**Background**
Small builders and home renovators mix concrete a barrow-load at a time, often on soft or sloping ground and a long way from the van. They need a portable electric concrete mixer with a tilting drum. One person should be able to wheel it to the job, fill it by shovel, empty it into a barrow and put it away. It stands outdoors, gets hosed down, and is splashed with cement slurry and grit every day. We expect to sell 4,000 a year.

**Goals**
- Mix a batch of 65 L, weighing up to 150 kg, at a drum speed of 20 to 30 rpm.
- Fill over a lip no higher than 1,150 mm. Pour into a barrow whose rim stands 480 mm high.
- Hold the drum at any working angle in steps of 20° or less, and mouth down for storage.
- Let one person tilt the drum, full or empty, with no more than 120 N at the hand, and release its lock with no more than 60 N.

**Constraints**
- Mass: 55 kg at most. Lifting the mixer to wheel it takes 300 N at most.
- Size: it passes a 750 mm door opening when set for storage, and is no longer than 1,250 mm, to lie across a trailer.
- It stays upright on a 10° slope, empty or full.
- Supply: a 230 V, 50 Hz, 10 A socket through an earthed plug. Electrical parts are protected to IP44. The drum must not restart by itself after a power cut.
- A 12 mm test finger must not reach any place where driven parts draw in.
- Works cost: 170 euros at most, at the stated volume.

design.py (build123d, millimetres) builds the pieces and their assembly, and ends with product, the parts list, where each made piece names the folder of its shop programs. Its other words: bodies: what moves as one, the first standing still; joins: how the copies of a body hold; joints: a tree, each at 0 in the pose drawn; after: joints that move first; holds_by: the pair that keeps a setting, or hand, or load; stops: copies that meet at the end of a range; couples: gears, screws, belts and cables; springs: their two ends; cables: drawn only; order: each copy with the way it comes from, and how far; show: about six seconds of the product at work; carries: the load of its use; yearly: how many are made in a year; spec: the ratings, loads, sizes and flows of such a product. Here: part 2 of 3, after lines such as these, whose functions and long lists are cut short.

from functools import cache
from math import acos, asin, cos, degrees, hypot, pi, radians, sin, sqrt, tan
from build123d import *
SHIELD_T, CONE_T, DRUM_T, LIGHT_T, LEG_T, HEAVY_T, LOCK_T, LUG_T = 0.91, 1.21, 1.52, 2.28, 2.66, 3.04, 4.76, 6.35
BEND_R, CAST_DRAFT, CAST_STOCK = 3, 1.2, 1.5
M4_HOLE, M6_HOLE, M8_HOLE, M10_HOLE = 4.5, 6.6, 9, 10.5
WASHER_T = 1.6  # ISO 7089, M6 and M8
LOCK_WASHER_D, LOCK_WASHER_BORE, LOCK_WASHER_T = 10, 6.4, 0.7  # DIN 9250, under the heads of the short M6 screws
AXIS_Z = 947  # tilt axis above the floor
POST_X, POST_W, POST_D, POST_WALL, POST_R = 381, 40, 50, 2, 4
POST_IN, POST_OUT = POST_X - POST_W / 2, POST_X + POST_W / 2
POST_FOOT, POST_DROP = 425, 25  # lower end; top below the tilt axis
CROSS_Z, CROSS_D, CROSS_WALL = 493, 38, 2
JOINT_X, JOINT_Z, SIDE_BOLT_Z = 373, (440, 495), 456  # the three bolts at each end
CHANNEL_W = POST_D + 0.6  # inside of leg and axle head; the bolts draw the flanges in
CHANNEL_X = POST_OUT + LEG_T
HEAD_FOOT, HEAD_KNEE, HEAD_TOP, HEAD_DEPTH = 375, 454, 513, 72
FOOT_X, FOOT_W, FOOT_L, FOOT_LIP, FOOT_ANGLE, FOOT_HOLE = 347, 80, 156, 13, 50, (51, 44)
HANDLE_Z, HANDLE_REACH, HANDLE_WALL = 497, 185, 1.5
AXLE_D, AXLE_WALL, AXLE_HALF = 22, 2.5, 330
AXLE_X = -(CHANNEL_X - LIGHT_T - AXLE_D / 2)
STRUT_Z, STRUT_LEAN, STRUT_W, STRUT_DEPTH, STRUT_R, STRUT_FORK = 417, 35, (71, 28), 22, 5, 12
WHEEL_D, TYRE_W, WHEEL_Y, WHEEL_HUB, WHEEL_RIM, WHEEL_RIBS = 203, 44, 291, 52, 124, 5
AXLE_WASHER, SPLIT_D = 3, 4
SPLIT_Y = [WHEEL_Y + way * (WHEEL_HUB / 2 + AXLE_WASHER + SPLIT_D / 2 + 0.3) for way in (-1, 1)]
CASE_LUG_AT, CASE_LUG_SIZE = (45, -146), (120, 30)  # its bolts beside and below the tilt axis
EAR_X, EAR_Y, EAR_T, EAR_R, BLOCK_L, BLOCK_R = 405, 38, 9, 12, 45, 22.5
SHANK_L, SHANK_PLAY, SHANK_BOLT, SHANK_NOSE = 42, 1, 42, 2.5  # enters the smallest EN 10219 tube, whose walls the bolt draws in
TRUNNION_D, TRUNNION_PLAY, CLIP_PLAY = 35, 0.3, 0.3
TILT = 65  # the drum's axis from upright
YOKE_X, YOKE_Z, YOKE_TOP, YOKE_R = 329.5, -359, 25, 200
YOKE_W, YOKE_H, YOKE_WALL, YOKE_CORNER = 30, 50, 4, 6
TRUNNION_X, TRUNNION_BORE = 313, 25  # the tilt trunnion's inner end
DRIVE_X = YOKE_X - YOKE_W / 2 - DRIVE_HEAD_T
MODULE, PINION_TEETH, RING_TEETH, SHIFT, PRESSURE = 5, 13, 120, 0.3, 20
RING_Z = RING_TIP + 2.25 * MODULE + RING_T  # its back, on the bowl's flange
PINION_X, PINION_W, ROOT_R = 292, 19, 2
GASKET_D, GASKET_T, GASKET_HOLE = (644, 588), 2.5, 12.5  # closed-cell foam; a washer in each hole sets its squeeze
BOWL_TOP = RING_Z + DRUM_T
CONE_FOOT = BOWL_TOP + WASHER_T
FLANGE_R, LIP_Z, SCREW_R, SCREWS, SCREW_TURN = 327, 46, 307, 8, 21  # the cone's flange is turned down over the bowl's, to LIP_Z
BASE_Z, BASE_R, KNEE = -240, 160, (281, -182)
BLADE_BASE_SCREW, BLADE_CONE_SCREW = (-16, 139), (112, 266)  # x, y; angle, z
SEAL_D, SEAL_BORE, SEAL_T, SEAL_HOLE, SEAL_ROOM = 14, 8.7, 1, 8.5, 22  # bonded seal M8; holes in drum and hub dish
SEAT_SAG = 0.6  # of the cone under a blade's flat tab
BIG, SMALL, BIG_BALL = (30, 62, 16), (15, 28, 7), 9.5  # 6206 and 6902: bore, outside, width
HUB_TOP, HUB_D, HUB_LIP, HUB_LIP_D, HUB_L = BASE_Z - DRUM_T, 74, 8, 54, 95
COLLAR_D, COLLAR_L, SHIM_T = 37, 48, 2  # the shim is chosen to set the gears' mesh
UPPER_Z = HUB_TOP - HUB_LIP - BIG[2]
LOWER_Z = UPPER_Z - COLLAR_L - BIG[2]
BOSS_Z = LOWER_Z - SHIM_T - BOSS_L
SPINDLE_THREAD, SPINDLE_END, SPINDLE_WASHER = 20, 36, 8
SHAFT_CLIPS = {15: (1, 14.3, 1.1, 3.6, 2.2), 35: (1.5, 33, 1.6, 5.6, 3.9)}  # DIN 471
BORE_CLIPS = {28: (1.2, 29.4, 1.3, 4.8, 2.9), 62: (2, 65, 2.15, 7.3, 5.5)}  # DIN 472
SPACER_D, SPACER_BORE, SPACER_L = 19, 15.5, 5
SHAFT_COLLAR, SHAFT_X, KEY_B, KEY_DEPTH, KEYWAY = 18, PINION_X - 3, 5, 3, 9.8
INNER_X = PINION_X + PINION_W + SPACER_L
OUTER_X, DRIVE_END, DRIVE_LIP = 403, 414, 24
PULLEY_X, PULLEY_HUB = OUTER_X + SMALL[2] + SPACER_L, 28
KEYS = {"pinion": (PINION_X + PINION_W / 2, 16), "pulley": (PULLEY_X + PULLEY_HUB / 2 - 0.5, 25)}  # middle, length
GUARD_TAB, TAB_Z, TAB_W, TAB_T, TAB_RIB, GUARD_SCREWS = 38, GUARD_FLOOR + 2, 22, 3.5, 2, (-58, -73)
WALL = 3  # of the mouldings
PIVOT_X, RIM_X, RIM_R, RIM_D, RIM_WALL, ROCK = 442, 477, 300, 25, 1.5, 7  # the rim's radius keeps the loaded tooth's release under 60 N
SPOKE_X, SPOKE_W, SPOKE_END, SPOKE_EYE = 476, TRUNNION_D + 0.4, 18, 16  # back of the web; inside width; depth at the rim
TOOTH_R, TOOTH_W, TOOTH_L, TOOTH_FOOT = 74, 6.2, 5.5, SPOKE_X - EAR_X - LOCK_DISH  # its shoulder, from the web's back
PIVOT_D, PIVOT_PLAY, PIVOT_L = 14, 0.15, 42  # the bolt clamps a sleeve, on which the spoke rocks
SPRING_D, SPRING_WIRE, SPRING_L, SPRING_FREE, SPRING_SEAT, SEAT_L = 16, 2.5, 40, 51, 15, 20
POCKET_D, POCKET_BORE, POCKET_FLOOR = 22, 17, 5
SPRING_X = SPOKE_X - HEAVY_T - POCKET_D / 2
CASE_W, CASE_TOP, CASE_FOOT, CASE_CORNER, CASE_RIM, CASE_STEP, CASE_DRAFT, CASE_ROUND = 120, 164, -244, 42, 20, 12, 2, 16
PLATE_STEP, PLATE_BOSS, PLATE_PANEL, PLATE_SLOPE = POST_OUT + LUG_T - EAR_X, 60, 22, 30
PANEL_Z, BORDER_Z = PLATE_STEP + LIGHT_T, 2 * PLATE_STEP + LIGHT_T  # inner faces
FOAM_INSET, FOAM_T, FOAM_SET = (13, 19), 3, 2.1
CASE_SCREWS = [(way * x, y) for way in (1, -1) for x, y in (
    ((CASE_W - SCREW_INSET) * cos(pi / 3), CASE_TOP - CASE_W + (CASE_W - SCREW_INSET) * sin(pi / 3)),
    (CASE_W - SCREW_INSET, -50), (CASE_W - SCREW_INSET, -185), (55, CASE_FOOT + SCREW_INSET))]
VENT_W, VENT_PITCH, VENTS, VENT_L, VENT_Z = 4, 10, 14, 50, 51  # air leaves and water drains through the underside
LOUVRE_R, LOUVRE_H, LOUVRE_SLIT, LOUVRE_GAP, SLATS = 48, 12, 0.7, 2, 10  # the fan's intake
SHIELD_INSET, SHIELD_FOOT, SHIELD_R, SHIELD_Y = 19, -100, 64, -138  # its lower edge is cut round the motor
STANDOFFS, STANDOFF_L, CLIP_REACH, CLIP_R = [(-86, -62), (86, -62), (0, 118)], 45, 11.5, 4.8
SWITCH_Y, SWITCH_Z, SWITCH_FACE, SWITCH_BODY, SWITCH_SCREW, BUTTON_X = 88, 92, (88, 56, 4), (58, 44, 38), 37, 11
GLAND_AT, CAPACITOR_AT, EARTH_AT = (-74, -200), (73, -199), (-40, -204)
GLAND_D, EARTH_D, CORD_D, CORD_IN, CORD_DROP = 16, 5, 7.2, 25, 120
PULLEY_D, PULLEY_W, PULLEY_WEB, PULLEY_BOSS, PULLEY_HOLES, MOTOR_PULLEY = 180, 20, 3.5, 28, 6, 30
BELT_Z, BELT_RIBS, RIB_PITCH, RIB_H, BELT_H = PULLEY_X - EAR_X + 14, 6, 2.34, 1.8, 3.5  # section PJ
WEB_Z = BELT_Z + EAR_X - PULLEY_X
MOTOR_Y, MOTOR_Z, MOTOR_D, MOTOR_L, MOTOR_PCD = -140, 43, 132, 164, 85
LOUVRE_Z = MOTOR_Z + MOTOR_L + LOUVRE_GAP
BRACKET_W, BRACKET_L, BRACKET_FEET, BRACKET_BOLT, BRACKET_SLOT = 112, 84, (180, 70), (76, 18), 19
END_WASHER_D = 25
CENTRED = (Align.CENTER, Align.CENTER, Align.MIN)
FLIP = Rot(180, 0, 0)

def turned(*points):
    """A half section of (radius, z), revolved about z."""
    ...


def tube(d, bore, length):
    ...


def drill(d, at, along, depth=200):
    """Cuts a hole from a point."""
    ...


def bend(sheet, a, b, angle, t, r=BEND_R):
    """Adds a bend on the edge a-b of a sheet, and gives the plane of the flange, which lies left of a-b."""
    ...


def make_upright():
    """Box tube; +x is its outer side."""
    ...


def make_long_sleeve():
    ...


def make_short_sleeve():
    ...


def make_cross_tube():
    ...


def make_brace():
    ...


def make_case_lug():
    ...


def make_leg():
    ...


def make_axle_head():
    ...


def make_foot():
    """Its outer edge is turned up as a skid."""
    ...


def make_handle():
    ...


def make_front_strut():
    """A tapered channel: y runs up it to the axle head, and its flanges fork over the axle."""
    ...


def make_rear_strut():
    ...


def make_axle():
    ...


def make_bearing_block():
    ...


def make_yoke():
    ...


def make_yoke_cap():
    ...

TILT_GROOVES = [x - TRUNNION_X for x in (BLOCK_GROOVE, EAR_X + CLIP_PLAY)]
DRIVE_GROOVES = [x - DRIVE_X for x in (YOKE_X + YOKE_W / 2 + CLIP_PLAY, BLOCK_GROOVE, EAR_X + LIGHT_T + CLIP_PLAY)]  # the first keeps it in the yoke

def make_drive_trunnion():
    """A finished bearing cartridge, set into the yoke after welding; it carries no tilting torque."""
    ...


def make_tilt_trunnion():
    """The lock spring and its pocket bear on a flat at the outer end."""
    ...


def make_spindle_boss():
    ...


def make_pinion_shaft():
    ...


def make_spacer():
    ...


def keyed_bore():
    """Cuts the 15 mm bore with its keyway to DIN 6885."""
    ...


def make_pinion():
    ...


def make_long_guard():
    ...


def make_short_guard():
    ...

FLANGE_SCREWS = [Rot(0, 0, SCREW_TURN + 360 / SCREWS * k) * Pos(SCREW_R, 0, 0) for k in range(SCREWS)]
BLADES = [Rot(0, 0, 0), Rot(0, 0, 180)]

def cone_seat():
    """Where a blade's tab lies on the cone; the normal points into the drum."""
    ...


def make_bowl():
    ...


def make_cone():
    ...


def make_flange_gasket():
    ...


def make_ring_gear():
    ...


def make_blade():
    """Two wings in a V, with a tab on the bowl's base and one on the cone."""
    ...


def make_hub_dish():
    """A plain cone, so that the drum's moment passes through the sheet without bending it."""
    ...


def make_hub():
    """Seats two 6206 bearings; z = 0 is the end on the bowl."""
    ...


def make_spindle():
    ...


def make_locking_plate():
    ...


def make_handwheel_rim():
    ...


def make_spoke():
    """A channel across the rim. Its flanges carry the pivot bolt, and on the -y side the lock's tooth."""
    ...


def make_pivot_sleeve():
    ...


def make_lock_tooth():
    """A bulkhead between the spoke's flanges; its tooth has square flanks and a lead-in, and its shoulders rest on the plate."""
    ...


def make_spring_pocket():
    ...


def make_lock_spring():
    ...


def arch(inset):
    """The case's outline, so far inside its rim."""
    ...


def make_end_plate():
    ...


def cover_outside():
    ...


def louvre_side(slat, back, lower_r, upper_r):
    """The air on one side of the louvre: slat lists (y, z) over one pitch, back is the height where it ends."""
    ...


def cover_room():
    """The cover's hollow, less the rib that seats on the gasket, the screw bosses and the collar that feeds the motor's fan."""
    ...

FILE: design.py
def cover_vents():
    with BuildPart() as vents:
        with BuildSketch(Plane((0, CASE_FOOT, VENT_Z), (1, 0, 0), (0, 1, 0))):
            with GridLocations(VENT_PITCH, 0, VENTS, 1):
                SlotOverall(VENT_L, VENT_W, rotation=90)
        extrude(amount=CASE_STEP + 3 * WALL)
    return vents.part

def cover_openings():
    """The well of the louvre, whose slats fall outward and shed water, and the switch's window and screw holes."""
    slat = [(LOUVRE_SLIT + 0.2, LOUVRE_H), (VENT_PITCH, WALL), (VENT_PITCH, -0.5), (VENT_PITCH + LOUVRE_SLIT, -0.5)]
    with BuildPart() as openings:
        add(louvre_side(slat, LOUVRE_Z + 30, LOUVRE_R - 0.3, LOUVRE_R + 0.7))
        with BuildSketch(Plane((0, SWITCH_Y, SWITCH_Z - 20))):
            RectangleRounded(SWITCH_BODY[0] + 1, SWITCH_BODY[1] + 1, 2)
        extrude(amount=50)
        with Locations(*[(way * SWITCH_SCREW, SWITCH_Y, SWITCH_Z - 16) for way in (1, -1)]):
            Cone(1.28, 1.46, 18, align=CENTRED)
    return openings.part


def make_cover():
    with BuildPart() as cover:
        add(cover_outside())
        add(cover_room(), mode=Mode.SUBTRACT)
        add(cover_openings(), mode=Mode.SUBTRACT)
        add(cover_vents(), mode=Mode.SUBTRACT)
    return cover.part


def make_cover_gasket():
    with BuildPart() as gasket:
        with BuildSketch():
            add(arch(FOAM_INSET[0]))
            add(arch(FOAM_INSET[1]), mode=Mode.SUBTRACT)
        extrude(amount=FOAM_T)
    return gasket.part


def make_belt_shield():
    """A partition that keeps the cables off pulley and belt."""
    with BuildPart() as shield:
        with BuildSketch() as outline:
            add(arch(SHIELD_INSET))
            split(bisect_by=Plane.XZ.offset(-SHIELD_FOOT), keep=Keep.BOTTOM)
            with Locations((0, SHIELD_Y)):
                Circle(SHIELD_R, mode=Mode.SUBTRACT)
            fillet(outline.vertices().group_by(Axis.Y)[0], 6)
            with Locations(*STANDOFFS):
                Circle(M4_HOLE / 2, mode=Mode.SUBTRACT)
        extrude(amount=SHIELD_T)
    return shield.part


def make_motor_bracket():
    """A bridge over the belt; the slots in its feet tension it."""
    t, root = HEAVY_T, BEND_R + HEAVY_T
    half, high = BRACKET_W / 2 - root, MOTOR_Z - PANEL_Z - 2 * root
    near, far = ((BRACKET_L + way * BRACKET_FEET[1]) / 2 for way in (-1, 1))
    with BuildPart() as bracket:
        with BuildSketch():
            Rectangle(half, BRACKET_L, align=(Align.MAX, Align.CENTER))
        extrude(amount=t)
        side = bend(Plane.XY, (-half, -BRACKET_L / 2), (-half, BRACKET_L / 2), 90, t)
        with BuildSketch(side):
            Polygon((0, 0), (BRACKET_L, 0), (far, high), (near, high), align=None)
        extrude(amount=t)
        with BuildSketch(bend(side, (near, high), (far, high), -90, t)) as foot:
            Rectangle(BRACKET_FEET[1], (BRACKET_FEET[0] - BRACKET_W) / 2 - BEND_R, align=Align.MIN)
            fillet(foot.vertices().group_by(Axis.Y)[-1], 5)
            with Locations((BRACKET_FEET[1] / 2, BRACKET_BOLT[0] - BRACKET_W / 2 - BEND_R)):
                with GridLocations(2 * BRACKET_BOLT[1], 0, 2, 1):
                    SlotOverall(BRACKET_SLOT, M8_HOLE, mode=Mode.SUBTRACT)
        extrude(amount=t)
        mirror(about=Plane.YZ)
        Hole(MOTOR_PULLEY / 2 + 5)
        with PolarLocations(MOTOR_PCD / 2, 4, 45):
            Hole(M6_HOLE / 2)
    return bracket.part


def pulley_casting():
    """Hub, web and rim, drafted both ways from the web's middle; the ribbed belt runs flat on the slightly crowned rim."""
    r, hub, half, web = PULLEY_D / 2, PULLEY_BOSS / 2, PULLEY_W / 2, PULLEY_WEB / 2
    with BuildPart() as casting:
        add(turned((0, 0), (hub - 0.5, 0), (hub, WEB_Z - web), (r - 4, WEB_Z - web), (r - 3.5, WEB_Z - half), (r - 0.2, WEB_Z - half), (r, WEB_Z),
                   (r - 0.2, WEB_Z + half), (r - 3.5, WEB_Z + half), (r - 4, WEB_Z + web), (hub, WEB_Z + web), (hub - 0.5, PULLEY_HUB), (0, PULLEY_HUB)))
        fillet([e for e in casting.edges().filter_by(GeomType.CIRCLE) if abs(abs(e.arc_center.Z - WEB_Z) - web) < 0.01], 1.5)
        with PolarLocations(r * 0.6, PULLEY_HOLES):
            with Locations(Pos(0, 0, WEB_Z), Pos(0, 0, WEB_Z) * FLIP):
                Cone(18, 19, half, align=CENTRED, mode=Mode.SUBTRACT)
    return casting.part


def make_pulley():
    with BuildPart() as pulley:
        add(pulley_casting())
        keyed_bore()
    return pulley.part


def make_pulley_washer():
    return tube(END_WASHER_D, M6_HOLE, LOCK_T)


# ---------- Bought parts

HEXAGONS = {5: (8, 3.5, 4.7), 6: (10, 4, 5.2), 8: (13, 5.3, 6.8), 10: (16, 6.4, 8.4), 20: (30, 12.5, 18)}  # across flats, head, nut


def hexagon(flats, high):
    r, edge = flats / sqrt(3), flats / 16
    with BuildPart() as body:
        with BuildSketch():
            RegularPolygon(r, 6)
        extrude(amount=high)
        add(turned((0, 0), (r + 0.1, 0), (r + 0.1, high - edge), (flats / 2 - 0.1, high), (0, high)), mode=Mode.INTERSECT)
    return body.part


def make_bolt(d, length, flange=False):
    with BuildPart() as bolt:
        add(hexagon(HEXAGONS[d][0], 8.1 if flange else HEXAGONS[d][1]))
        if flange:
            add(turned((0, 0), (9, 0), (9, 1.2), (6, 2.6), (0, 2.6)))
        add(turned((0, 0), (d / 2, 0), (d / 2, 0.6 - length), (d / 2 - 0.6, -length), (0, -length)))
    return bolt.part


def make_nut(d, flange=False, nylon=False):
    flats, _, high = HEXAGONS[d]
    with BuildPart() as nut:
        add(hexagon(flats, 8 if flange else high))
        if flange:
            add(turned((0, 0), (8.95, 0), (8.95, 1.2), (6, 2.6), (0, 2.6)))
        if nylon:
            add(turned((0, high), (0.47 * flats, high), (0.4 * flats, high + 0.3 * d), (0, high + 0.3 * d)))
        Hole(d / 2)
    return nut.part


def make_pan_screw(d, length, head, high, point=0.6):
    with BuildPart() as screw:
        Cylinder(head / 2, high, align=CENTRED)
        fillet(screw.edges().sort_by(Axis.Z)[-1], high * 0.55)
        with BuildSketch(Plane.XY.offset(high)):
            Rectangle(head * 0.5, d * 0.18)
            Rectangle(d * 0.18, head * 0.5)
        extrude(amount=-high * 0.55, mode=Mode.SUBTRACT)
        add(turned((0, 0), (d / 2, 0), (d / 2, point - length), (max(d / 2 - point, 0.4), -length), (0, -length)))
    return screw.part


def make_circlip(size, shaft):
    t, groove, _, lug, width = (SHAFT_CLIPS if shaft else BORE_CLIPS)[size]
    r, way = groove / 2, 1 if shaft else -1
    with BuildPart() as clip:
        with BuildSketch():
            with Locations((0, way * 0.2 * width)):
                Circle(r + way * 0.8 * width)
            if shaft:
                Circle(r, mode=Mode.SUBTRACT)
            else:
                Circle(r, mode=Mode.REPLACE)
                with Locations((0, -0.2 * width)):
                    Circle(r - 0.8 * width, mode=Mode.SUBTRACT)
            with PolarLocations(r + way * lug / 2, 2, -90 - degrees(lug / r), 2 * degrees(lug / r), endpoint=True):
                Circle(lug / 2 - 0.05)
                Circle(lug / 5, mode=Mode.SUBTRACT)
            Rectangle(lug, groove, align=(Align.CENTER, Align.MAX), mode=Mode.SUBTRACT)
        extrude(amount=t)
    return clip.part


def make_lock_washer():
    return tube(LOCK_WASHER_D, LOCK_WASHER_BORE, LOCK_WASHER_T)


def make_bonded_seal():
    return tube(SEAL_D, SEAL_BORE, SEAL_T)


def make_inner_ring(bore, outside, width, ball=0):
    with BuildPart() as ring:
        add(tube(bore + 0.32 * (outside - bore), bore, width))
        if ball:
            with Locations((0, 0, width / 2)):
                Torus((bore + outside) / 4, ball / 2 + 0.05, mode=Mode.SUBTRACT)
    return ring.part


def make_outer_ring(bore, outside, width, ball=0):
    r, seal, land = outside / 2, (bore + 0.32 * (outside - bore)) / 2 + 0.1, (bore + 0.7 * (outside - bore)) / 2
    with BuildPart() as ring:
        add(turned((seal, 0.3), (land, 0.3), (land, 0), (r - 0.3, 0), (r, 0.3), (r, width - 0.3), (r - 0.3, width), (land, width), (land, width - 0.3), (seal, width - 0.3)))
        if ball:
            with Locations((0, 0, width / 2)):
                Torus((bore + outside) / 4, ball / 2)
    return ring.part


def make_key(length):
    with BuildPart() as key:
        with BuildSketch():
            SlotOverall(length, KEY_B)
        extrude(amount=KEY_B)
    return key.part


def make_split_pin():
    """Through the axle along z, legs opened."""
    r, leg = 1.8, AXLE_D / 2 + 0.5
    with BuildPart() as pin:
        Cylinder(r, 2 * leg + 2)
        with Locations(Location((0, 0, leg + 2.8), (90, 0, 0))):
            Torus(2.6, 1)
        for way in (1, -1):
            with BuildSketch(Plane((0, 0, -leg), (0, 1, 0), (way * 1.7, 0, -1))):
                Rectangle(3, 1.4)
            extrude(amount=8)
    return pin.part


def make_wheel_centre():
    r, half, boss = WHEEL_RIM / 2, TYRE_W / 2, 17.5
    with BuildPart() as centre:
        add(turned((AXLE_D / 2 + 0.2, 0), (r, 0), (r, half), (r - 7, half), (r - 9, 2), (boss, 2), (boss, WHEEL_HUB / 2), (AXLE_D / 2 + 0.2, WHEEL_HUB / 2)))
        with PolarLocations((r + boss) / 2 - 3, WHEEL_RIBS, 40):
            Box(r - boss - 3, 3, half - 2, align=CENTRED)
        mirror(about=Plane.XY)
    return centre.part

def make_tyre():
    with BuildPart() as tyre:
        with BuildSketch(Plane.XZ) as section:
            with Locations(((WHEEL_D + WHEEL_RIM) / 4, 0)):
                Rectangle((WHEEL_D - WHEEL_RIM) / 2, TYRE_W)
            fillet(section.vertices().group_by(Axis.X)[-1], 7)
            with Locations(*[(r, way * (TYRE_W / 2 + 1)) for r in (68, 78, 85) for way in (1, -1)]):
                Circle(2.2, mode=Mode.SUBTRACT)
        revolve(axis=Axis.Z)
    return tyre.part


def ribs(r):
    """(radius, z) of the belt's ribs, with their tips at radius r."""
    flank, first = RIB_H * tan(radians(20)), -BELT_RIBS * RIB_PITCH / 2
    return [(r + high, first + k * RIB_PITCH + z) for k in range(BELT_RIBS) for high, z in ((RIB_H, 0.2), (0, 0.2 + flank), (0, RIB_PITCH - 0.2 - flank), (RIB_H, RIB_PITCH - 0.2))]

def make_belt():
    big, small = PULLEY_D / 2, MOTOR_PULLEY / 2 - RIB_H
    slope = asin((big - small) / -MOTOR_Y)
    out = Vector(cos(slope), -sin(slope))
    top, low = out * big, out * small + (0, MOTOR_Y)
    with BuildPart() as belt:
        with BuildLine() as path:
            Line(top, low)
            ThreePointArc(low, (0, MOTOR_Y - small), (-low.X, low.Y))
            Line((-low.X, low.Y), (-top.X, top.Y))
            ThreePointArc((-top.X, top.Y), (0, big), top)
        with BuildSketch(Plane(top, out, out.cross(Vector(0, 0, 1)))):
            Polygon(*ribs(0), (BELT_H, ribs(0)[-1][1]), (BELT_H, ribs(0)[0][1]), align=None)
        sweep(path=path.wire())
    return belt.part


MOTOR_BOX = (0, MOTOR_D / 2 + 16, 60)  # top of the terminal box
MOTOR_GLANDS = {"earth": (-19, 5), "switch": (0, 8), "capacitor": (19, 6)}  # x, radius


def make_motor():
    """A closed, finned body; its fan draws through the cowl's end and blows along the fins."""
    r, body, cowl = MOTOR_D / 2, MOTOR_D / 2 - 7, MOTOR_L - 56
    with BuildPart() as motor:
        add(turned((7.6, 0), (54, 0), (body, 10), (body, MOTOR_L - 30), (0, MOTOR_L - 30), (0, 31), (7.6, 31)))
        add(turned((r - 1, cowl), (r, cowl), (r, MOTOR_L - 6), (r - 6, MOTOR_L), (0, MOTOR_L), (0, MOTOR_L - 1), (r - 6.4, MOTOR_L - 1), (r - 1, MOTOR_L - 6.4)))
        with Locations((0, 0, 24)):
            with PolarLocations(body + 2.5, 16):
                Box(8, 2.5, cowl - 14, align=CENTRED)
        with BuildSketch(Plane.XY.offset(MOTOR_L)):
            with PolarLocations(28, 12):
                SlotOverall(30, 7)
        extrude(amount=-1, mode=Mode.SUBTRACT)
        with Locations(MOTOR_BOX):
            Box(56, 30, 44, align=(Align.CENTER, Align.MAX, Align.CENTER))
        for x, radius in MOTOR_GLANDS.values():
            with BuildSketch(Plane((x, *MOTOR_BOX[1:]), z_dir=(0, 1, 0))):
                Circle(radius)
            extrude(amount=10)
        with PolarLocations(MOTOR_PCD / 2, 4, 45):
            Cylinder(3, 14, align=CENTRED, mode=Mode.SUBTRACT)
    return motor.part


def make_motor_shaft():
    r, z = MOTOR_PULLEY / 2, BELT_Z - MOTOR_Z
    return turned((0, z - 10), (r, z - 10), *[(a, z + b) for a, b in ribs(r - RIB_H)], (r, z + 10), (7.5, z + 10), (7.5, 30.5), (0, 30.5))


SWITCH_ENTRIES = [(x, -SWITCH_BODY[1] / 2, 13 - SWITCH_BODY[2]) for x in (-14, 14)]  # grommets in its underside: supply, motor


def make_switch():
    """Its terminals lie inside a closed box."""
    with BuildPart() as switch:
        with BuildSketch():
            RectangleRounded(*SWITCH_FACE[:2], 4)
            with GridLocations(2 * SWITCH_SCREW, 0, 2, 1):
                Circle(1.9, mode=Mode.SUBTRACT)
        extrude(amount=SWITCH_FACE[2])
        with BuildSketch():
            RectangleRounded(*SWITCH_BODY[:2], 2)
        extrude(amount=-SWITCH_BODY[2])
        for entry in SWITCH_ENTRIES:
            drill(CORD_D, entry, (0, 1, 0), 4)
        with Locations(*[(way * BUTTON_X, 0, -6) for way in (1, -1)]):
            Box(16.2, 20.2, 10, align=CENTRED, mode=Mode.SUBTRACT)
    return switch.part


def make_button():
    with BuildPart() as button:
        Box(16, 20, 12, align=CENTRED)
        fillet(button.faces().sort_by(Axis.Z)[-1].edges(), 2)
    return button.part


def make_capacitor():
    """Its leads are potted in."""
    return turned((0, -10), (4, -10), (4, 0), (17, 0), (18, 1), (18, 75), (0, 75))


def make_gland():
    with BuildPart() as gland:
        add(hexagon(19, 14.5))
        add(turned((0, -8), (GLAND_D / 2, -8), (GLAND_D / 2, 14.5), (9, 14.5), (9, 18), (6, 23), (0, 23)))
        Hole(CORD_D / 2 - 0.15)  # its jaws squeeze the cord's sheath
    return gland.part


def make_gland_nut():
    with BuildPart() as nut:
        add(hexagon(22, 5))
        Hole(GLAND_D / 2)
    return nut.part


def make_stud(d, length):
    """Self-clinching, flush with the plate's outer face."""
    return turned((0, 0), (d / 2, 0), (d / 2, length - 0.12 * d), (0.38 * d, length), (0, length))


def make_ring_terminal():
    with BuildPart() as terminal:
        add(tube(9.5, 5.3, 0.8))
        with Locations((4, 0, 0)):
            Box(5, 4, 0.8, align=(Align.MIN, Align.CENTER, Align.MIN))
        with BuildSketch(Plane((7.3, 0, 2.45), z_dir=(1, 0, 0))):
            Circle(2.45)
        extrude(amount=10.5)
    return terminal.part


def make_standoff():
    with BuildPart() as standoff:
        Cylinder(4.13, STANDOFF_L, align=CENTRED)
        chamfer(standoff.edges().filter_by(GeomType.CIRCLE), 0.56)
        with BuildSketch():
            RegularPolygon(3.5, 6, major_radius=False, rotation=30)
        extrude(amount=STANDOFF_L, mode=Mode.INTERSECT)
        for z, way in ((0, 1), (STANDOFF_L, -1)):
            drill(4, (0, 0, z), (0, 0, way), 10)
    return standoff.part


def make_lead_clip():
    """A P-clip, closed; its screw is on the origin."""
    with BuildPart() as clip:
        with BuildSketch(Plane.XZ):
            Polygon((-5, 0), (CLIP_REACH, 0), (CLIP_REACH, 2.6), (-5, 2.6), align=None)
            with Locations((CLIP_REACH, CLIP_R)):
                Circle(CLIP_R)
                Circle(CLIP_R - 1.2, mode=Mode.SUBTRACT)
        extrude(amount=5, both=True)
        Hole(2.2)
    return clip.part


def make_mains_cord():
    """A short cord with a CEE 7/7 plug; it hangs from the gland, at the origin, behind the upright."""
    with BuildPart() as cord:
        with BuildLine(Plane.YZ) as path:
            FilletPolyline((0, CORD_IN), (0, -37), (-45, -37), (-100, -15), (-CORD_DROP, -15), radius=(12, 40, 40))
        with BuildSketch(Plane.XY.offset(CORD_IN)):
            Circle(CORD_D / 2)
        sweep(path=path.wire())
        with Locations(Location((0, -CORD_DROP - 60, -15), (-90, 0, 0))):
            add(turned((0, 0), (18.4, 0), (18.4, 17.5), (19.7, 17.5), (19.7, 21), (10, 38), (6, 38), (4.8, 62), (0, 62)))
            with Locations((9.5, 0, -19), (-9.5, 0, -19)):
                Cylinder(2.4, 19, align=CENTRED)
    return cord.part


# ---------- Places

def facing(at, way):
    return Plane(at, z_dir=way).location


LEFT = Plane((-EAR_X, 0, AXIS_Z), (0, -1, 0), (-1, 0, 0)).location  # the ears' faces, z outward
RIGHT = Plane((EAR_X, 0, AXIS_Z), (0, 1, 0), (1, 0, 0)).location
DRUM = Location((0, 0, AXIS_Z), (TILT, 0, 0))
DRIVE = DRUM * Rot(0, -90, 0)  # z along the pinion shaft, x toward the mouth
HAND = DRUM * Rot(0, 90, 0)  # z toward the handwheel, x toward the base
SHAFT = DRIVE * Rot(0, 0, 180 / PINION_TEETH)  # a gap of the pinion takes the ring's tooth
MOTOR = LEFT * Pos(0, MOTOR_Y, MOTOR_Z)
SWITCH = LEFT * Pos(0, SWITCH_Y, SWITCH_Z)
EARTH = LEFT * Pos(*EARTH_AT, PANEL_Z)
EARTH_STEP = HEXAGONS[5][2] + 0.8  # a terminal and its nut
SHIELD_Z = PANEL_Z + STANDOFF_L
CLIP = LEFT * Pos(*STANDOFFS[0], SHIELD_Z + SHIELD_T)
WHEELS = [Plane((AXLE_X, way * WHEEL_Y, WHEEL_D / 2), (1, 0, 0), (0, -1, 0)).location for way in (-1, 1)]
STRUTS = [Plane((-CHANNEL_X, way * (CHANNEL_W / 2 + LEG_T), STRUT_Z), (way, 0, 0), (0, -way * cos(radians(STRUT_LEAN)), -sin(radians(STRUT_LEAN)))).location for way in (-1, 1)]
SEATS = [DRUM * blade * seat for blade in BLADES for seat in (Pos(*BLADE_BASE_SCREW, BASE_Z), cone_seat().location)]  # z into the drum

# M8 bolts by kind: length, then the seat of each head and what it grips
BOLTS = {
    "Leg bolt": (65, [(facing((way * JOINT_X, -CHANNEL_W / 2 - LEG_T, z), (0, -1, 0)), CHANNEL_W + 2 * LEG_T) for way in (-1, 1) for z in JOINT_Z]),
    "Side bolt": (55, [(facing((way * CHANNEL_X, 0, SIDE_BOLT_Z), (way, 0, 0)), POST_W + LEG_T) for way in (-1, 1)]),
    "Block bolt": (60, [(facing((way * POST_X, -POST_D / 2, AXIS_Z - SHANK_BOLT), (0, -1, 0)), POST_D) for way in (-1, 1)]),
    "Ear bolt": (25, [(side * Pos(way * EAR_Y, 0, t), EAR_T + t) for side, t in ((RIGHT, LOCK_T), (LEFT, LIGHT_T)) for way in (1, -1)]),
    "Lug bolt": (20, [(LEFT * Pos(way * CASE_LUG_AT[0], CASE_LUG_AT[1], PANEL_Z), LUG_T + LIGHT_T) for way in (1, -1)]),
    "Bracket bolt": (16, [(LEFT * Pos(way * BRACKET_BOLT[0], MOTOR_Y + k * BRACKET_BOLT[1], PLATE_STEP) * FLIP, LIGHT_T + HEAVY_T) for way in (1, -1) for k in (1, -1)]),
}
NUTS = [seat * Pos(0, 0, -grip) * FLIP for _, seats in BOLTS.values() for seat, grip in seats] + [seat * Pos(0, 0, LEG_T) for seat in SEATS]
SEALS = [seat * Pos(0, 0, -depth) * FLIP for seat, depth in zip(SEATS, (DRUM_T, CONE_T + SEAT_SAG) * 2)]  # on the drum's outside
GUARD_SEATS = [DRUM * facing((-YOKE_X, way * (YOKE_H / 2 + TAB_T), z), (0, way, 0)) for way in (1, -1) for z in GUARD_SCREWS]
FLANGE_SEATS = [DRUM * place * Pos(0, 0, CONE_FOOT + CONE_T) for place in FLANGE_SCREWS]
MOTOR_SEATS = [MOTOR * Rot(0, 0, 45 + 90 * k) * Pos(MOTOR_PCD / 2, 0, -HEAVY_T) * FLIP for k in range(4)]
PIVOT = DRUM * facing((PIVOT_X, -PIVOT_L / 2, 0), (0, -1, 0))
SPOKE = DRUM * Plane((SPOKE_X, 0, 0), (0, -1, 0), (-1, 0, 0)).location
SPRING = DRUM * Pos(SPRING_X, 0, -SPRING_SEAT - SPRING_L)

if __name__ == "__main__":
    upright, brace, block, blade, seal, spacer = make_upright(), make_brace(), make_bearing_block(), make_blade(), make_bonded_seal(), make_spacer()
    bolts = {name: make_bolt(8, length, flange=True) for name, (length, _) in BOLTS.items()}
    nut, split_pin, tapping = make_nut(8, flange=True), make_split_pin(), make_pan_screw(3.5, 13, 6.6, 2.9, 2.8)
    assembly = Compound(children=[
        *[Location((way * POST_X, 0, POST_FOOT), (0, 0, 90 - way * 90)) * upright for way in (-1, 1)],  # Upright
        *[facing((way * JOINT_X, -POST_D / 2, z), (0, 1, 0)) * make_long_sleeve() for way in (-1, 1) for z in JOINT_Z],  # Long sleeve
        *[facing((way * POST_IN, 0, SIDE_BOLT_Z), (way, 0, 0)) * make_short_sleeve() for way in (-1, 1)],  # Short sleeve
        facing((-POST_IN, 0, CROSS_Z), (1, 0, 0)) * make_cross_tube(),  # Cross tube-1
        *[Plane((way * POST_IN, -way * HEAVY_T / 2, CROSS_Z + CROSS_D / 2), (-way, 0, 0), (0, way, 0)).location * brace for way in (-1, 1)],  # Brace
        LEFT * Pos(0, CASE_LUG_AT[1], POST_OUT - EAR_X) * make_case_lug(),  # Case lug-1
        Plane((CHANNEL_X, 0, HEAVY_T), (0, -1, 0), (-1, 0, 0)).location * make_leg(),  # Leg-1
        Pos(FOOT_X, 0, 0) * make_foot(),  # Foot-1
        facing((CHANNEL_X + AXLE_D / 2, -HANDLE_REACH, HANDLE_Z), (0, 1, 0)) * make_handle(),  # Handle-1
        Plane((-CHANNEL_X, 0, HEAD_FOOT), (0, 1, 0), (1, 0, 0)).location * make_axle_head(),  # Axle head-1
        STRUTS[0] * make_front_strut(),  # Front strut-1
        STRUTS[1] * make_rear_strut(),  # Rear strut-1
        Location((AXLE_X, AXLE_HALF, WHEEL_D / 2), (90, 0, 0)) * make_axle(),  # Axle-1
        *[wheel * make_wheel_centre() for wheel in WHEELS],  # Wheel centre
        *[wheel * make_tyre() for wheel in WHEELS],  # Tyre
        *[facing((AXLE_X, way * (WHEEL_Y + side * (WHEEL_HUB / 2 + 0.3)), WHEEL_D / 2), (0, way * side, 0)) * tube(39, 23, AXLE_WASHER) for way in (-1, 1) for side in (-1, 1)],  # Axle washer
        *[Pos(AXLE_X, way * y, WHEEL_D / 2) * split_pin for way in (-1, 1) for y in SPLIT_Y],  # Split pin
        *[side * block for side in (LEFT, RIGHT)],  # Bearing block
        DRUM * make_yoke(),  # Yoke-1
        *[DRUM * Pos(way * YOKE_X, 0, YOKE_TOP) * make_yoke_cap() for way in (-1, 1)],  # Yoke cap
        DRIVE * Pos(0, 0, DRIVE_X) * make_drive_trunnion(),  # Drive trunnion-1
        HAND * Pos(0, 0, TRUNNION_X) * make_tilt_trunnion(),  # Tilt trunnion-1
        DRUM * Pos(0, 0, BOSS_Z) * make_spindle_boss(),  # Spindle boss-1
        *[HAND * Pos(0, 0, TRUNNION_X + z) * make_circlip(TRUNNION_D, True) for z in TILT_GROOVES],  # Trunnion circlip
        *[DRIVE * Pos(0, 0, DRIVE_X + z) * make_circlip(TRUNNION_D, True) for z in DRIVE_GROOVES],  # Trunnion circlip
        SHAFT * Pos(0, 0, SHAFT_X) * make_pinion_shaft(),  # Pinion shaft-1
        *[DRIVE * Pos(0, 0, x) * make_inner_ring(*SMALL) for x in (INNER_X, OUTER_X)],  # Shaft bearing inner ring
        *[DRIVE * Pos(0, 0, x) * make_outer_ring(*SMALL) for x in (INNER_X, OUTER_X)],  # Shaft bearing outer ring
        DRIVE * Pos(0, 0, OUTER_X + SMALL[2]) * make_circlip(SMALL[1], False),  # Shaft bearing circlip-1
        *[DRIVE * Pos(0, 0, x - SPACER_L) * spacer for x in (INNER_X, PULLEY_X)],  # Spacer
        SHAFT * Plane((SMALL[0] / 2 - KEY_DEPTH, 0, KEYS["pinion"][0]), (0, 0, 1), (1, 0, 0)).location * make_key(KEYS["pinion"][1]),  # Pinion key-1
        SHAFT * Plane((SMALL[0] / 2 - KEY_DEPTH, 0, KEYS["pulley"][0]), (0, 0, 1), (1, 0, 0)).location * make_key(KEYS["pulley"][1]),  # Pulley key-1
        SHAFT * Pos(0, 0, PINION_X) * make_pinion(),  # Pinion-1
        SHAFT * Pos(0, 0, PINION_X - SHAFT_CLIPS[SMALL[0]][0]) * make_circlip(SMALL[0], True),  # Pinion circlip-1
        DRUM * make_long_guard(),  # Long guard-1
        DRUM * make_short_guard(),  # Short guard-1
        *[seat * make_pan_screw(4, 10, 8, 3.1, 0.5) for seat in GUARD_SEATS],  # Guard screw
        DRUM * make_bowl(),  # Bowl-1
        DRUM * make_hub_dish(),  # Hub dish-1
        DRUM * Pos(0, 0, HUB_TOP) * FLIP * make_hub(),  # Hub-1
        DRUM * Pos(0, 0, UPPER_Z + BIG[2]) * FLIP * make_spindle(),  # Spindle-1
        *[DRUM * Pos(0, 0, z) * make_inner_ring(*BIG, BIG_BALL) for z in (UPPER_Z, LOWER_Z)],  # Drum bearing inner ring
        *[DRUM * Pos(0, 0, z) * make_outer_ring(*BIG, BIG_BALL) for z in (UPPER_Z, LOWER_Z)],  # Drum bearing outer ring
        DRUM * Pos(0, 0, LOWER_Z) * FLIP * make_circlip(BIG[1], False),  # Hub circlip-1
        DRUM * Pos(0, 0, LOWER_Z - SHIM_T) * tube(42, BIG[0], SHIM_T),  # Shim-1
        DRUM * Pos(0, 0, BOSS_Z) * FLIP * tube(44, 21, SPINDLE_WASHER),  # Spindle washer-1
        DRUM * Pos(0, 0, BOSS_Z - SPINDLE_WASHER) * FLIP * make_nut(SPINDLE_THREAD, nylon=True),  # Spindle nut-1
        DRUM * Pos(0, 0, RING_Z) * Rot(0, 0, SCREW_TURN) * FLIP * make_ring_gear(),  # Ring gear-1
        DRUM * Pos(0, 0, BOWL_TOP - (GASKET_T - WASHER_T) / 2) * make_flange_gasket(),  # Flange gasket-1
        *[DRUM * place * Pos(0, 0, BOWL_TOP) * tube(12, 6.4, WASHER_T) for place in FLANGE_SCREWS],  # Flange washer
        DRUM * make_cone(),  # Cone-1
        *[seat * make_lock_washer() for seat in FLANGE_SEATS + MOTOR_SEATS],  # Lock washer

        *[seat * Pos(0, 0, LOCK_WASHER_T) * make_pan_screw(6, 16, 12, 4.6) for seat in FLANGE_SEATS],  # Flange screw
        *[DRUM * place * blade for place in BLADES],  # Blade
        *[seat * seal for seat in SEALS],  # Bonded seal
        *[seat * Pos(0, 0, SEAL_T) * make_pan_screw(8, 16, 16, 6) for seat in SEALS],  # Blade screw
        RIGHT * make_locking_plate(),  # Locking plate-1
        HAND * Pos(0, 0, RIM_X) * make_handwheel_rim(),  # Handwheel rim-1

        SPOKE * make_spoke(),  # Spoke-1
        SPOKE * Location((0, LUG_T / 2 - TOOTH_R, 0), (90, 0, 0)) * make_lock_tooth(),  # Lock tooth-1
        SPRING * Pos(0, 0, -POCKET_FLOOR) * make_spring_pocket(),  # Spring pocket-1
        SPRING * make_lock_spring(),  # Lock spring-1
        PIVOT * FLIP * make_pivot_sleeve(),  # Pivot sleeve-1
        PIVOT * make_bolt(10, 55),  # Pivot bolt-1
        PIVOT * Pos(0, 0, -PIVOT_L) * FLIP * make_nut(10, nylon=True),  # Pivot nut-1
        LEFT * make_end_plate(),  # End plate-1
        SHAFT * Pos(0, 0, PULLEY_X) * make_pulley(),  # Pulley-1
        SHAFT * Pos(0, 0, PULLEY_X + PULLEY_HUB) * make_pulley_washer(),  # Pulley washer-1
        SHAFT * Pos(0, 0, PULLEY_X + PULLEY_HUB + LOCK_T) * make_bolt(6, 16),  # Pulley bolt-1
        LEFT * Pos(0, 0, BELT_Z) * make_belt(),  # Belt-1
        MOTOR * FLIP * make_motor_bracket(),  # Motor bracket-1
        MOTOR * make_motor(),  # Motor-1
        MOTOR * make_motor_shaft(),  # Motor shaft-1
        *[seat * Pos(0, 0, LOCK_WASHER_T) * make_bolt(6, 16) for seat in MOTOR_SEATS],  # Motor screw
        LEFT * Pos(*CAPACITOR_AT, PANEL_Z) * make_capacitor(),  # Capacitor-1
        LEFT * Pos(*CAPACITOR_AT, PLATE_STEP) * FLIP * make_nut(8),  # Capacitor nut-1
        LEFT * Pos(*GLAND_AT, PLATE_STEP) * FLIP * make_gland(),  # Cable gland-1
        LEFT * Pos(*GLAND_AT, PANEL_Z) * make_gland_nut(),  # Gland nut-1
        EARTH * Pos(0, 0, -LIGHT_T) * make_stud(EARTH_D, 16),  # Earth stud-1
        *[EARTH * Location((0, 0, z), (0, 0, turn)) * make_ring_terminal() for z, turn in ((0, 135), (EARTH_STEP, 45))],  # Earth terminal
        EARTH * Pos(0, 0, 0.8) * make_nut(5),  # Earth nut-1
        EARTH * Pos(0, 0, EARTH_STEP + 0.8) * make_nut(5, nylon=True),  # Earth lock nut-1
        *[LEFT * Pos(*at, PLATE_STEP) * make_stud(4, 10) for at in STANDOFFS],  # Shield stud
        *[LEFT * Pos(*at, PANEL_Z) * make_standoff() for at in STANDOFFS],  # Standoff
        LEFT * Pos(0, 0, SHIELD_Z) * make_belt_shield(),  # Belt shield-1
        CLIP * make_lead_clip(),  # Lead clip-1
        *[LEFT * Pos(*at, SHIELD_Z + SHIELD_T + clip) * make_pan_screw(4, 8, 8, 3.1, 0.5) for at, clip in zip(STANDOFFS, (2.6, 0, 0))],  # Clip screw
        LEFT * Pos(*GLAND_AT, PLATE_STEP) * make_mains_cord(),  # Mains cord-1
        LEFT * Pos(0, 0, BORDER_Z) * make_cover_gasket(),  # Cover gasket-1
        LEFT * make_cover(),  # Cover-1
        *[LEFT * Pos(*at, BORDER_Z - LIGHT_T) * FLIP * tapping for at in CASE_SCREWS],  # Cover screw
        SWITCH * make_switch(),  # Switch-1
        SWITCH * Pos(BUTTON_X, 0, -3) * make_button(),  # Start button-1
        SWITCH * Pos(-BUTTON_X, 0, -3) * make_button(),  # Stop button-1
        *[SWITCH * Pos(way * SWITCH_SCREW, 0, SWITCH_FACE[2]) * make_pan_screw(3.5, 16, 6.6, 2.9, 2.8) for way in (1, -1)],  # Switch screw
        *[seat * bolts["Leg bolt"] for seat, _ in BOLTS["Leg bolt"][1]],  # Leg bolt
        *[seat * bolts["Side bolt"] for seat, _ in BOLTS["Side bolt"][1]],  # Side bolt
        *[seat * bolts["Block bolt"] for seat, _ in BOLTS["Block bolt"][1]],  # Block bolt
        *[seat * bolts["Ear bolt"] for seat, _ in BOLTS["Ear bolt"][1]],  # Ear bolt
        *[seat * bolts["Lug bolt"] for seat, _ in BOLTS["Lug bolt"][1]],  # Lug bolt
        *[seat * bolts["Bracket bolt"] for seat, _ in BOLTS["Bracket bolt"][1]],  # Bracket bolt
        *[seat * nut for seat in NUTS],  # Flange nut
    ])


# ---------- The product

ORANGE, BLACK = "#f2590a paint", "black plastic"
S235, S355, DC01 = "mild steel S235", "structural steel S355", "steel DC01"
MADE = {  # material, finish
    **{name: (S235, ORANGE) for name in ("Upright", "Cross tube", "Brace", "Case lug", "Leg", "Foot", "Handle", "Axle head", "Front strut", "Rear strut",
                                         "Axle", "Yoke cap", "Blade", "Handwheel rim", "Spoke", "Lock tooth", "Spring pocket")},
    **{name: (S355, ORANGE) for name in ("Yoke", "Drive trunnion", "Tilt trunnion", "Spindle boss", "Hub", "Locking plate")},
    **{name: (DC01, ORANGE) for name in ("Bowl", "Cone", "Hub dish")},
    **{name: ("cast iron", ORANGE) for name in ("Bearing block", "Ring gear", "Pinion")},
    **{name: ("PP", BLACK) for name in ("Cover", "Long guard", "Short guard")},
    **{name: ("steel C45", "blackened steel") for name in ("Spindle", "Pinion shaft")},
    **{name: ("foam", "black foam") for name in ("Flange gasket", "Cover gasket")},
    **{name: (S235, "zinc steel") for name in ("Spacer", "Pulley washer", "Long sleeve", "Short sleeve")},
    "End plate": (S235, "black paint"), "Motor bracket": (S235, "black paint"), "Pulley": ("aluminium A380", "aluminium"),
    "Lock spring": ("stainless steel 304", "stainless steel"), "Pivot sleeve": ("steel C45", "zinc steel"), "Belt shield": ("galvanised steel DX51D", "zinc steel"),
}


def thread(male, d, pitch, start, end, x=0, y=0):
    return {"male": male, "d": d, "pitch": pitch, "from": [x, y, start], "to": [x, y, end]}


def bought(name, material, finish, **more):
    return {"bought": name, "material": material, "finish": finish, **more}


def copies(name, *numbers):
    return [f"{name}-{n}" for n in numbers]


def point(place, *at):
    return list((place * Pos(*at)).position)


def way_of(place, *way):
    return list((place * Pos(*way)).position - place.position)


def put(names, way=None, travel=60, **more):
    return {"put": [names] if isinstance(names, str) else names, **({"from": list(way), "travel": travel} if way else {}), **more}


def bolted(name, *numbers):
    """The steps that fit these M8 bolts and their nuts."""
    first = sum(len(seats) for _, seats in list(BOLTS.values())[:list(BOLTS).index(name)])
    length, seats = BOLTS[name]
    return [step for n in numbers for step in (put(f"{name}-{n}", way_of(seats[n - 1][0], 0, 0, 1), length + 2),
                                               put(f"Flange nut-{first + n}", way_of(seats[n - 1][0], 0, 0, -1), 16))]


def lead(colour, *points, d=2.6):
    return {"d": d, "finish": f"{colour} plastic", "through": [["frame", point(LEFT, *at), way_of(LEFT, *way)] for at, way in points]}


X, Y, Z, NX, NY, NZ = (1, 0, 0), (0, 1, 0), (0, 0, 1), (-1, 0, 0), (0, -1, 0), (0, 0, -1)
UP, DOWN, BACK, FRONT = (way_of(DRUM, *way) for way in (Z, NZ, Y, NY))  # as the drum stands
WHEEL, MOTOR_NAME = "solid wheel 203 x 44, bore 22, plain bearing, rubber, 135 kg", "single-phase induction motor 230 V 550 W 1450 rpm IP54, with fan, closed terminal box, thermal protector and 6PJ shaft pulley"
SWITCH_NAME, GLAND_NAME = "two-pole no-volt release switch with coil terminal, in a closed box, 230 V 10 A IP54", "nylon cable gland M16 x 1.5 with cord clamp, 5 to 10 mm, IP68"
BLADE_NUT = len(NUTS) - len(SEATS)
CORD_END = (*GLAND_AT, PLATE_STEP + CORD_IN), Z
ENTRIES = [(x, SWITCH_Y + y, SWITCH_Z + z) for x, y, z in SWITCH_ENTRIES]
GLANDS = {name: (x, MOTOR_Y + MOTOR_BOX[1] + 10, MOTOR_Z + MOTOR_BOX[2]) for name, (x, _) in MOTOR_GLANDS.items()}
EARTH_TAILS = [(EARTH_AT[0] + way * 12.6, EARTH_AT[1] + 12.6, PANEL_Z + z + 2.45) for way, z in ((-1, 0), (1, EARTH_STEP))]
IN_CLIP = STANDOFFS[0][0] + CLIP_REACH, STANDOFFS[0][1], SHIELD_Z + SHIELD_T + CLIP_R

product = {
    "name": "Concrete mixer",
    "yearly": 4000,
    "pieces": {
        **{name: {"folder": name.lower().replace(" ", "_"), "material": material, "finish": finish} for name, (material, finish) in MADE.items()},
        "Wheel centre": bought(WHEEL, "PP", BLACK, grams=190),
        "Tyre": bought(WHEEL, "rubber", "black rubber", grams=900),
        "Axle washer": bought("plain washer ISO7089 22, 23 x 39 x 3", "mild steel", "zinc steel"),
        "Split pin": bought("opened split pin ISO1234 4 x 32, in 22 mm pin, zinc-plated steel", "mild steel", "zinc steel", set=True),
        "Trunnion circlip": bought("shaft circlip DIN 471 35 x 1.5, groove 33 x 1.6", "spring steel", "blackened spring steel", flexible=True),
        "Pinion circlip": bought("shaft circlip DIN 471 15 x 1, groove 14.3 x 1.1", "spring steel", "blackened spring steel", flexible=True),
        "Shaft bearing circlip": bought("bore circlip DIN 472 28 x 1.2, groove 29.4 x 1.3", "spring steel", "blackened spring steel", flexible=True),
        "Hub circlip": bought("bore circlip DIN 472 62 x 2, groove 65 x 2.15", "spring steel", "blackened spring steel", flexible=True),
        **{f"Shaft bearing {ring} ring": {"bought": "BEARING 6902"} for ring in ("inner", "outer")},
        **{f"Drum bearing {ring} ring": bought("sealed ball bearing 6206-2RS C3, 30 x 62 x 16", "bearing steel 100Cr6", "steel", grams=grams)
           for ring, grams in (("inner", 55), ("outer", 145))},
        **{f"{name.title()} key": bought(f"parallel key DIN6885 A 5 x 5 x {length}, steel C45", "steel C45", "bright steel") for name, (_, length) in KEYS.items()},
        "Shim": bought("shim ring 30 x 42 x 2, steel, DIN 988", "steel", "steel"),
        "Spindle washer": bought("thick washer DIN 7349 M20, 21 x 44 x 8, zinc steel", "mild steel", "zinc steel"),
        "Lock washer": bought("ribbed lock washer DIN 9250 S6, 6.4 x 10 x 0.7, zinc plated", "spring steel", "zinc steel"),
        "Bonded seal": bought("bonded seal M8, 8.7 x 14 x 1, nitrile, 400 bar", "zinc steel", "zinc steel"),
        **{name: {"bought": size} for name, size in {
            "Guard screw": "ISO7045 M4x10", "Cover screw": "TAPPING 3.5x13", "Switch screw": "TAPPING 3.5x16", "Flange screw": "ISO7045 M6x16",
            "Flange washer": "ISO7089 M6", "Blade screw": "ISO7045 M8x16", "Spindle nut": "ISO7040 M20", "Pivot bolt": "ISO4017 M10x55",
            "Pivot nut": "ISO7040 M10", "Pulley bolt": "ISO4017 M6x16", "Motor screw": "ISO4017 M6x16", "Capacitor nut": "ISO4032 M8",
            "Earth stud": "STUD M5x16", "Shield stud": "STUD M4x10", "Earth nut": "ISO4032 M5", "Earth lock nut": "ISO7040 M5", "Clip screw": "ISO7045 M4x8"}.items()},
        **{name: bought(f"hex flange bolt M8 x {length}, class 8.8, zinc plated, DIN 6921", "steel, class 8.8", "zinc steel",
                        threads=[thread(True, 8, 1.25, -max(length - 22.5, 1), -length)]) for name, (length, _) in BOLTS.items()},
        "Flange nut": bought("serrated flange nut M8, class 8, zinc plated, DIN 6923", "steel, class 8", "zinc steel", threads=[thread(False, 8, 1.25, 0, 8)]),
        "Belt": bought("ribbed belt 6PJ660", "rubber", "black rubber", flexible=True),
        "Motor": bought(MOTOR_NAME, "steel", "grey paint", grams=7300,
                        threads=[thread(False, 6, 1, 0, 14, x * MOTOR_PCD / sqrt(8), y * MOTOR_PCD / sqrt(8)) for x in (1, -1) for y in (1, -1)]),
        "Motor shaft": bought(MOTOR_NAME, "steel", "steel"),
        "Capacitor": bought("motor run capacitor 12 uF 450 V, 36 x 75, potted twin lead, IP55, M8 stud", "PP", "white plastic", grams=96, threads=[thread(True, 8, 1.25, -10, 0)]),
        "Cable gland": bought(GLAND_NAME, "PA6", BLACK, threads=[thread(True, GLAND_D, 1.5, 0, -8)]),
        "Gland nut": bought(GLAND_NAME, "PA6", BLACK, threads=[thread(False, GLAND_D, 1.5, 0, 5)]),
        "Earth terminal": bought("insulated crimp ring lug, 5 mm stud, 1 mm2", "copper, tinned", "tin"),
        "Standoff": bought("hexagon standoff M4 x 45, female-female, 7 across flats, brass", "brass", "brass", grams=15,
                           threads=[thread(False, 4, 0.7, 0, 10), thread(False, 4, 0.7, STANDOFF_L, STANDOFF_L - 10)]),
        "Lead clip": bought("nylon P-clip 7 mm, 10 wide, M4, black", "PA6", BLACK),
        "Mains cord": bought("rubber cord H05RN-F 3 x 1 mm2 with earthed plug CEE 7/7, 230 V 10 A", "rubber", "black rubber", grams=70),
        "Switch": bought(SWITCH_NAME, "PA6", BLACK, grams=90),
        "Start button": bought(SWITCH_NAME, "PA6", "green plastic"),
        "Stop button": bought(SWITCH_NAME, "PA6", "red plastic"),
    },
    "bodies": {
        "frame": ["Upright-1"],
        "yoke": ["Yoke-1", *copies("Yoke cap", 1, 2), "Drive trunnion-1", "Tilt trunnion-1", "Spindle boss-1", *copies("Trunnion circlip", 1, 2, 3, 4, 5),
                 *copies("Shaft bearing outer ring", 1, 2),
                 "Shaft bearing circlip-1", "Long guard-1", "Short guard-1", *copies("Guard screw", 1, 2, 3, 4), "Spindle-1", *copies("Drum bearing inner ring", 1, 2),
                 "Shim-1", "Spindle washer-1", "Spindle nut-1", "Pivot sleeve-1", "Pivot bolt-1", "Pivot nut-1"],
        "drum": ["Bowl-1", "Hub dish-1", "Hub-1", *copies("Drum bearing outer ring", 1, 2), "Hub circlip-1", "Ring gear-1", "Flange gasket-1", "Cone-1",
                 *copies("Flange screw", *range(1, SCREWS + 1)), *copies("Flange washer", *range(1, SCREWS + 1)), *copies("Blade", 1, 2),
                 *copies("Lock washer", *range(1, SCREWS + 1)), *copies("Bonded seal", 1, 2, 3, 4), *copies("Blade screw", 1, 2, 3, 4),
                 *copies("Flange nut", *range(BLADE_NUT + 1, len(NUTS) + 1))],
        "pinion": ["Pinion shaft-1", *copies("Shaft bearing inner ring", 1, 2), *copies("Spacer", 1, 2), "Pinion key-1", "Pulley key-1", "Pinion-1",
                   "Pinion circlip-1", "Pulley-1", "Pulley washer-1", "Pulley bolt-1"],
        "rotor": ["Motor shaft-1"],
        "handwheel": ["Spoke-1", "Lock tooth-1", "Handwheel rim-1", "Spring pocket-1"],
        "front wheel": ["Wheel centre-1", "Tyre-1"],
        "rear wheel": ["Wheel centre-2", "Tyre-2"],
        "start": ["Start button-1"],
        "stop": ["Stop button-1"],
    },
    "joins": [
        *[[f"{a}-{m}", f"{b}-{n}", "weld"] for a, m, b, n in (  # MIG seams
            ("Cross tube", 1, "Upright", 1), ("Cross tube", 1, "Upright", 2), ("Brace", 1, "Upright", 1), ("Brace", 2, "Upright", 2),
            ("Brace", 1, "Cross tube", 1), ("Brace", 2, "Cross tube", 1), ("Case lug", 1, "Upright", 1), ("Foot", 1, "Leg", 1), ("Handle", 1, "Leg", 1),
            ("Front strut", 1, "Axle head", 1), ("Rear strut", 1, "Axle head", 1), ("Front strut", 1, "Axle", 1), ("Rear strut", 1, "Axle", 1),
            ("Yoke cap", 1, "Yoke", 1), ("Yoke cap", 2, "Yoke", 1), ("Tilt trunnion", 1, "Yoke", 1), ("Spindle boss", 1, "Yoke", 1), ("Hub", 1, "Bowl", 1),
            ("Hub", 1, "Hub dish", 1), ("Lock tooth", 1, "Spoke", 1),
            ("Hub dish", 1, "Bowl", 1), ("Spoke", 1, "Handwheel rim", 1), ("Spring pocket", 1, "Spoke", 1))],
        ["Drive trunnion-1", "Yoke-1", "glue"],  # retaining compound takes up the play; its head and a circlip hold it
        *[[f"{ring}-{n}", seat, "press"] for n in (1, 2) for ring, seat in (("Shaft bearing inner ring", "Pinion shaft-1"), ("Drum bearing outer ring", "Hub-1"))],
        *[[stud, "End plate-1", "press"] for stud in ("Earth stud-1", *copies("Shield stud", 1, 2, 3))],  # clinched: the plate flows into a groove under its head
        ["Cover gasket-1", "End plate-1", "glue"],  # self-adhesive
        ["Mains cord-1", "Cable gland-1", "clamp"],
    ],
    "joints": [
        {"name": "tilt", "type": "hinge", "on": "frame", "moves": "yoke", "at": [0, 0, AXIS_Z], "axis": X, "after": {"lock": ROCK}, "holds_by": ["Lock tooth-1", "Locking plate-1"]},
        {"name": "lock", "type": "hinge", "on": "yoke", "moves": "handwheel", "at": [PIVOT_X, 0, AXIS_Z], "axis": FRONT, "range": [0, ROCK]},
        {"name": "motor", "type": "hinge", "on": "frame", "moves": "rotor", "at": list(MOTOR.position), "axis": X},
        {"name": "pinion", "type": "hinge", "on": "yoke", "moves": "pinion", "at": [-INNER_X, 0, AXIS_Z], "axis": X},
        {"name": "drum", "type": "hinge", "on": "yoke", "moves": "drum", "at": point(DRUM, 0, 0, UPPER_Z), "axis": UP},
        *[{"name": name, "type": "hinge", "on": "frame", "moves": name, "at": list(wheel.position), "axis": Y} for name, wheel in zip(("front wheel", "rear wheel"), WHEELS)],
        *[{"name": name, "type": "slide", "on": "frame", "moves": name, "at": point(SWITCH, way * BUTTON_X, 0, 0), "axis": X, "range": [0, 3]} for name, way in (("start", 1), ("stop", -1))],
    ],
    "stops": [{"joint": "lock", "at": 0, "between": ["Lock tooth-1", "Locking plate-1"]}, {"joint": "lock", "at": ROCK, "between": ["Spring pocket-1", "Tilt trunnion-1"]}],
    "couples": [
        {"follows": "pinion", "drive": "motor", "between": ["Pulley-1", "Motor shaft-1"], "belt": "Belt-1"},
        {"follows": "drum", "drive": "pinion", "ratio": PINION_TEETH / RING_TEETH, "between": ["Ring gear-1", "Pinion-1"]},
    ],
    "springs": [{"copy": "Lock spring-1", "from": ["handwheel", list(SPRING.position)], "to": ["yoke", point(SPRING, 0, 0, SPRING_L)]}],
    "cables": [
        # Live and neutral run on in a sheath to the switch; its two cables lie in loops, so that the cover lifts off
        lead("black", CORD_END, ((-83, -145, 60), Y), (IN_CLIP, Y), ((-78, -10, 75), (0, 1, 1)), ((-58, 15, 118), (1, 0, 1)), ((-28, -12, 118), (0, -1, -1)),
             ((-22, -10, 76), (0, 1, -1)), (ENTRIES[0], Y), d=CORD_D),
        # Three cores: switched live, neutral, and the coil's feed through the motor's protector, so that a trip can't restart the drum
        lead("black", (ENTRIES[1], NY), ((48, -10, 66), (1, -1, 0)), ((82, -25, 95), Z), ((55, 15, 120), (-1, 1, 0)), ((12, 8, 108), (-1, -1, 0)), (GLANDS["switch"], NY), d=CORD_D),
        # The cord's earth core lies in a loop, so that it comes taut after live and neutral if the cord slips in its gland
        lead("green", CORD_END, ((-90, -208, 115), Z), ((-75, -208, 130), X), ((-60, -208, 115), NZ), ((-62, -182, 22), NZ), (EARTH_TAILS[0], (1, -1, 0))),
        lead("green", (EARTH_TAILS[1], (1, 1, 0)), ((-35, -200, 30), NX), ((-88, -140, 85), Y), ((-50, -38, 98), X), (GLANDS["earth"], NY)),
        *[lead("black", ((CAPACITOR_AT[0] + 4 * way, CAPACITOR_AT[1], PANEL_Z + 75), Z), ((80 + 4 * way, -140, 115), Y), ((52 + 4 * way, -42, 115), (-1, 1, 0)),
               (tuple(Vector(GLANDS["capacitor"]) - (1.5 * way, 0, 0)), NY)) for way in (1, -1)],
    ],
    "order": [
        put("Upright-1"), put("Cross tube-1", X), put("Upright-2", X), put(copies("Brace", 1, 2), NY), put("Case lug-1", NX),
        {"group": "leg", "steps": [put("Leg-1"), put("Foot-1", NZ), put("Handle-1", X)]},
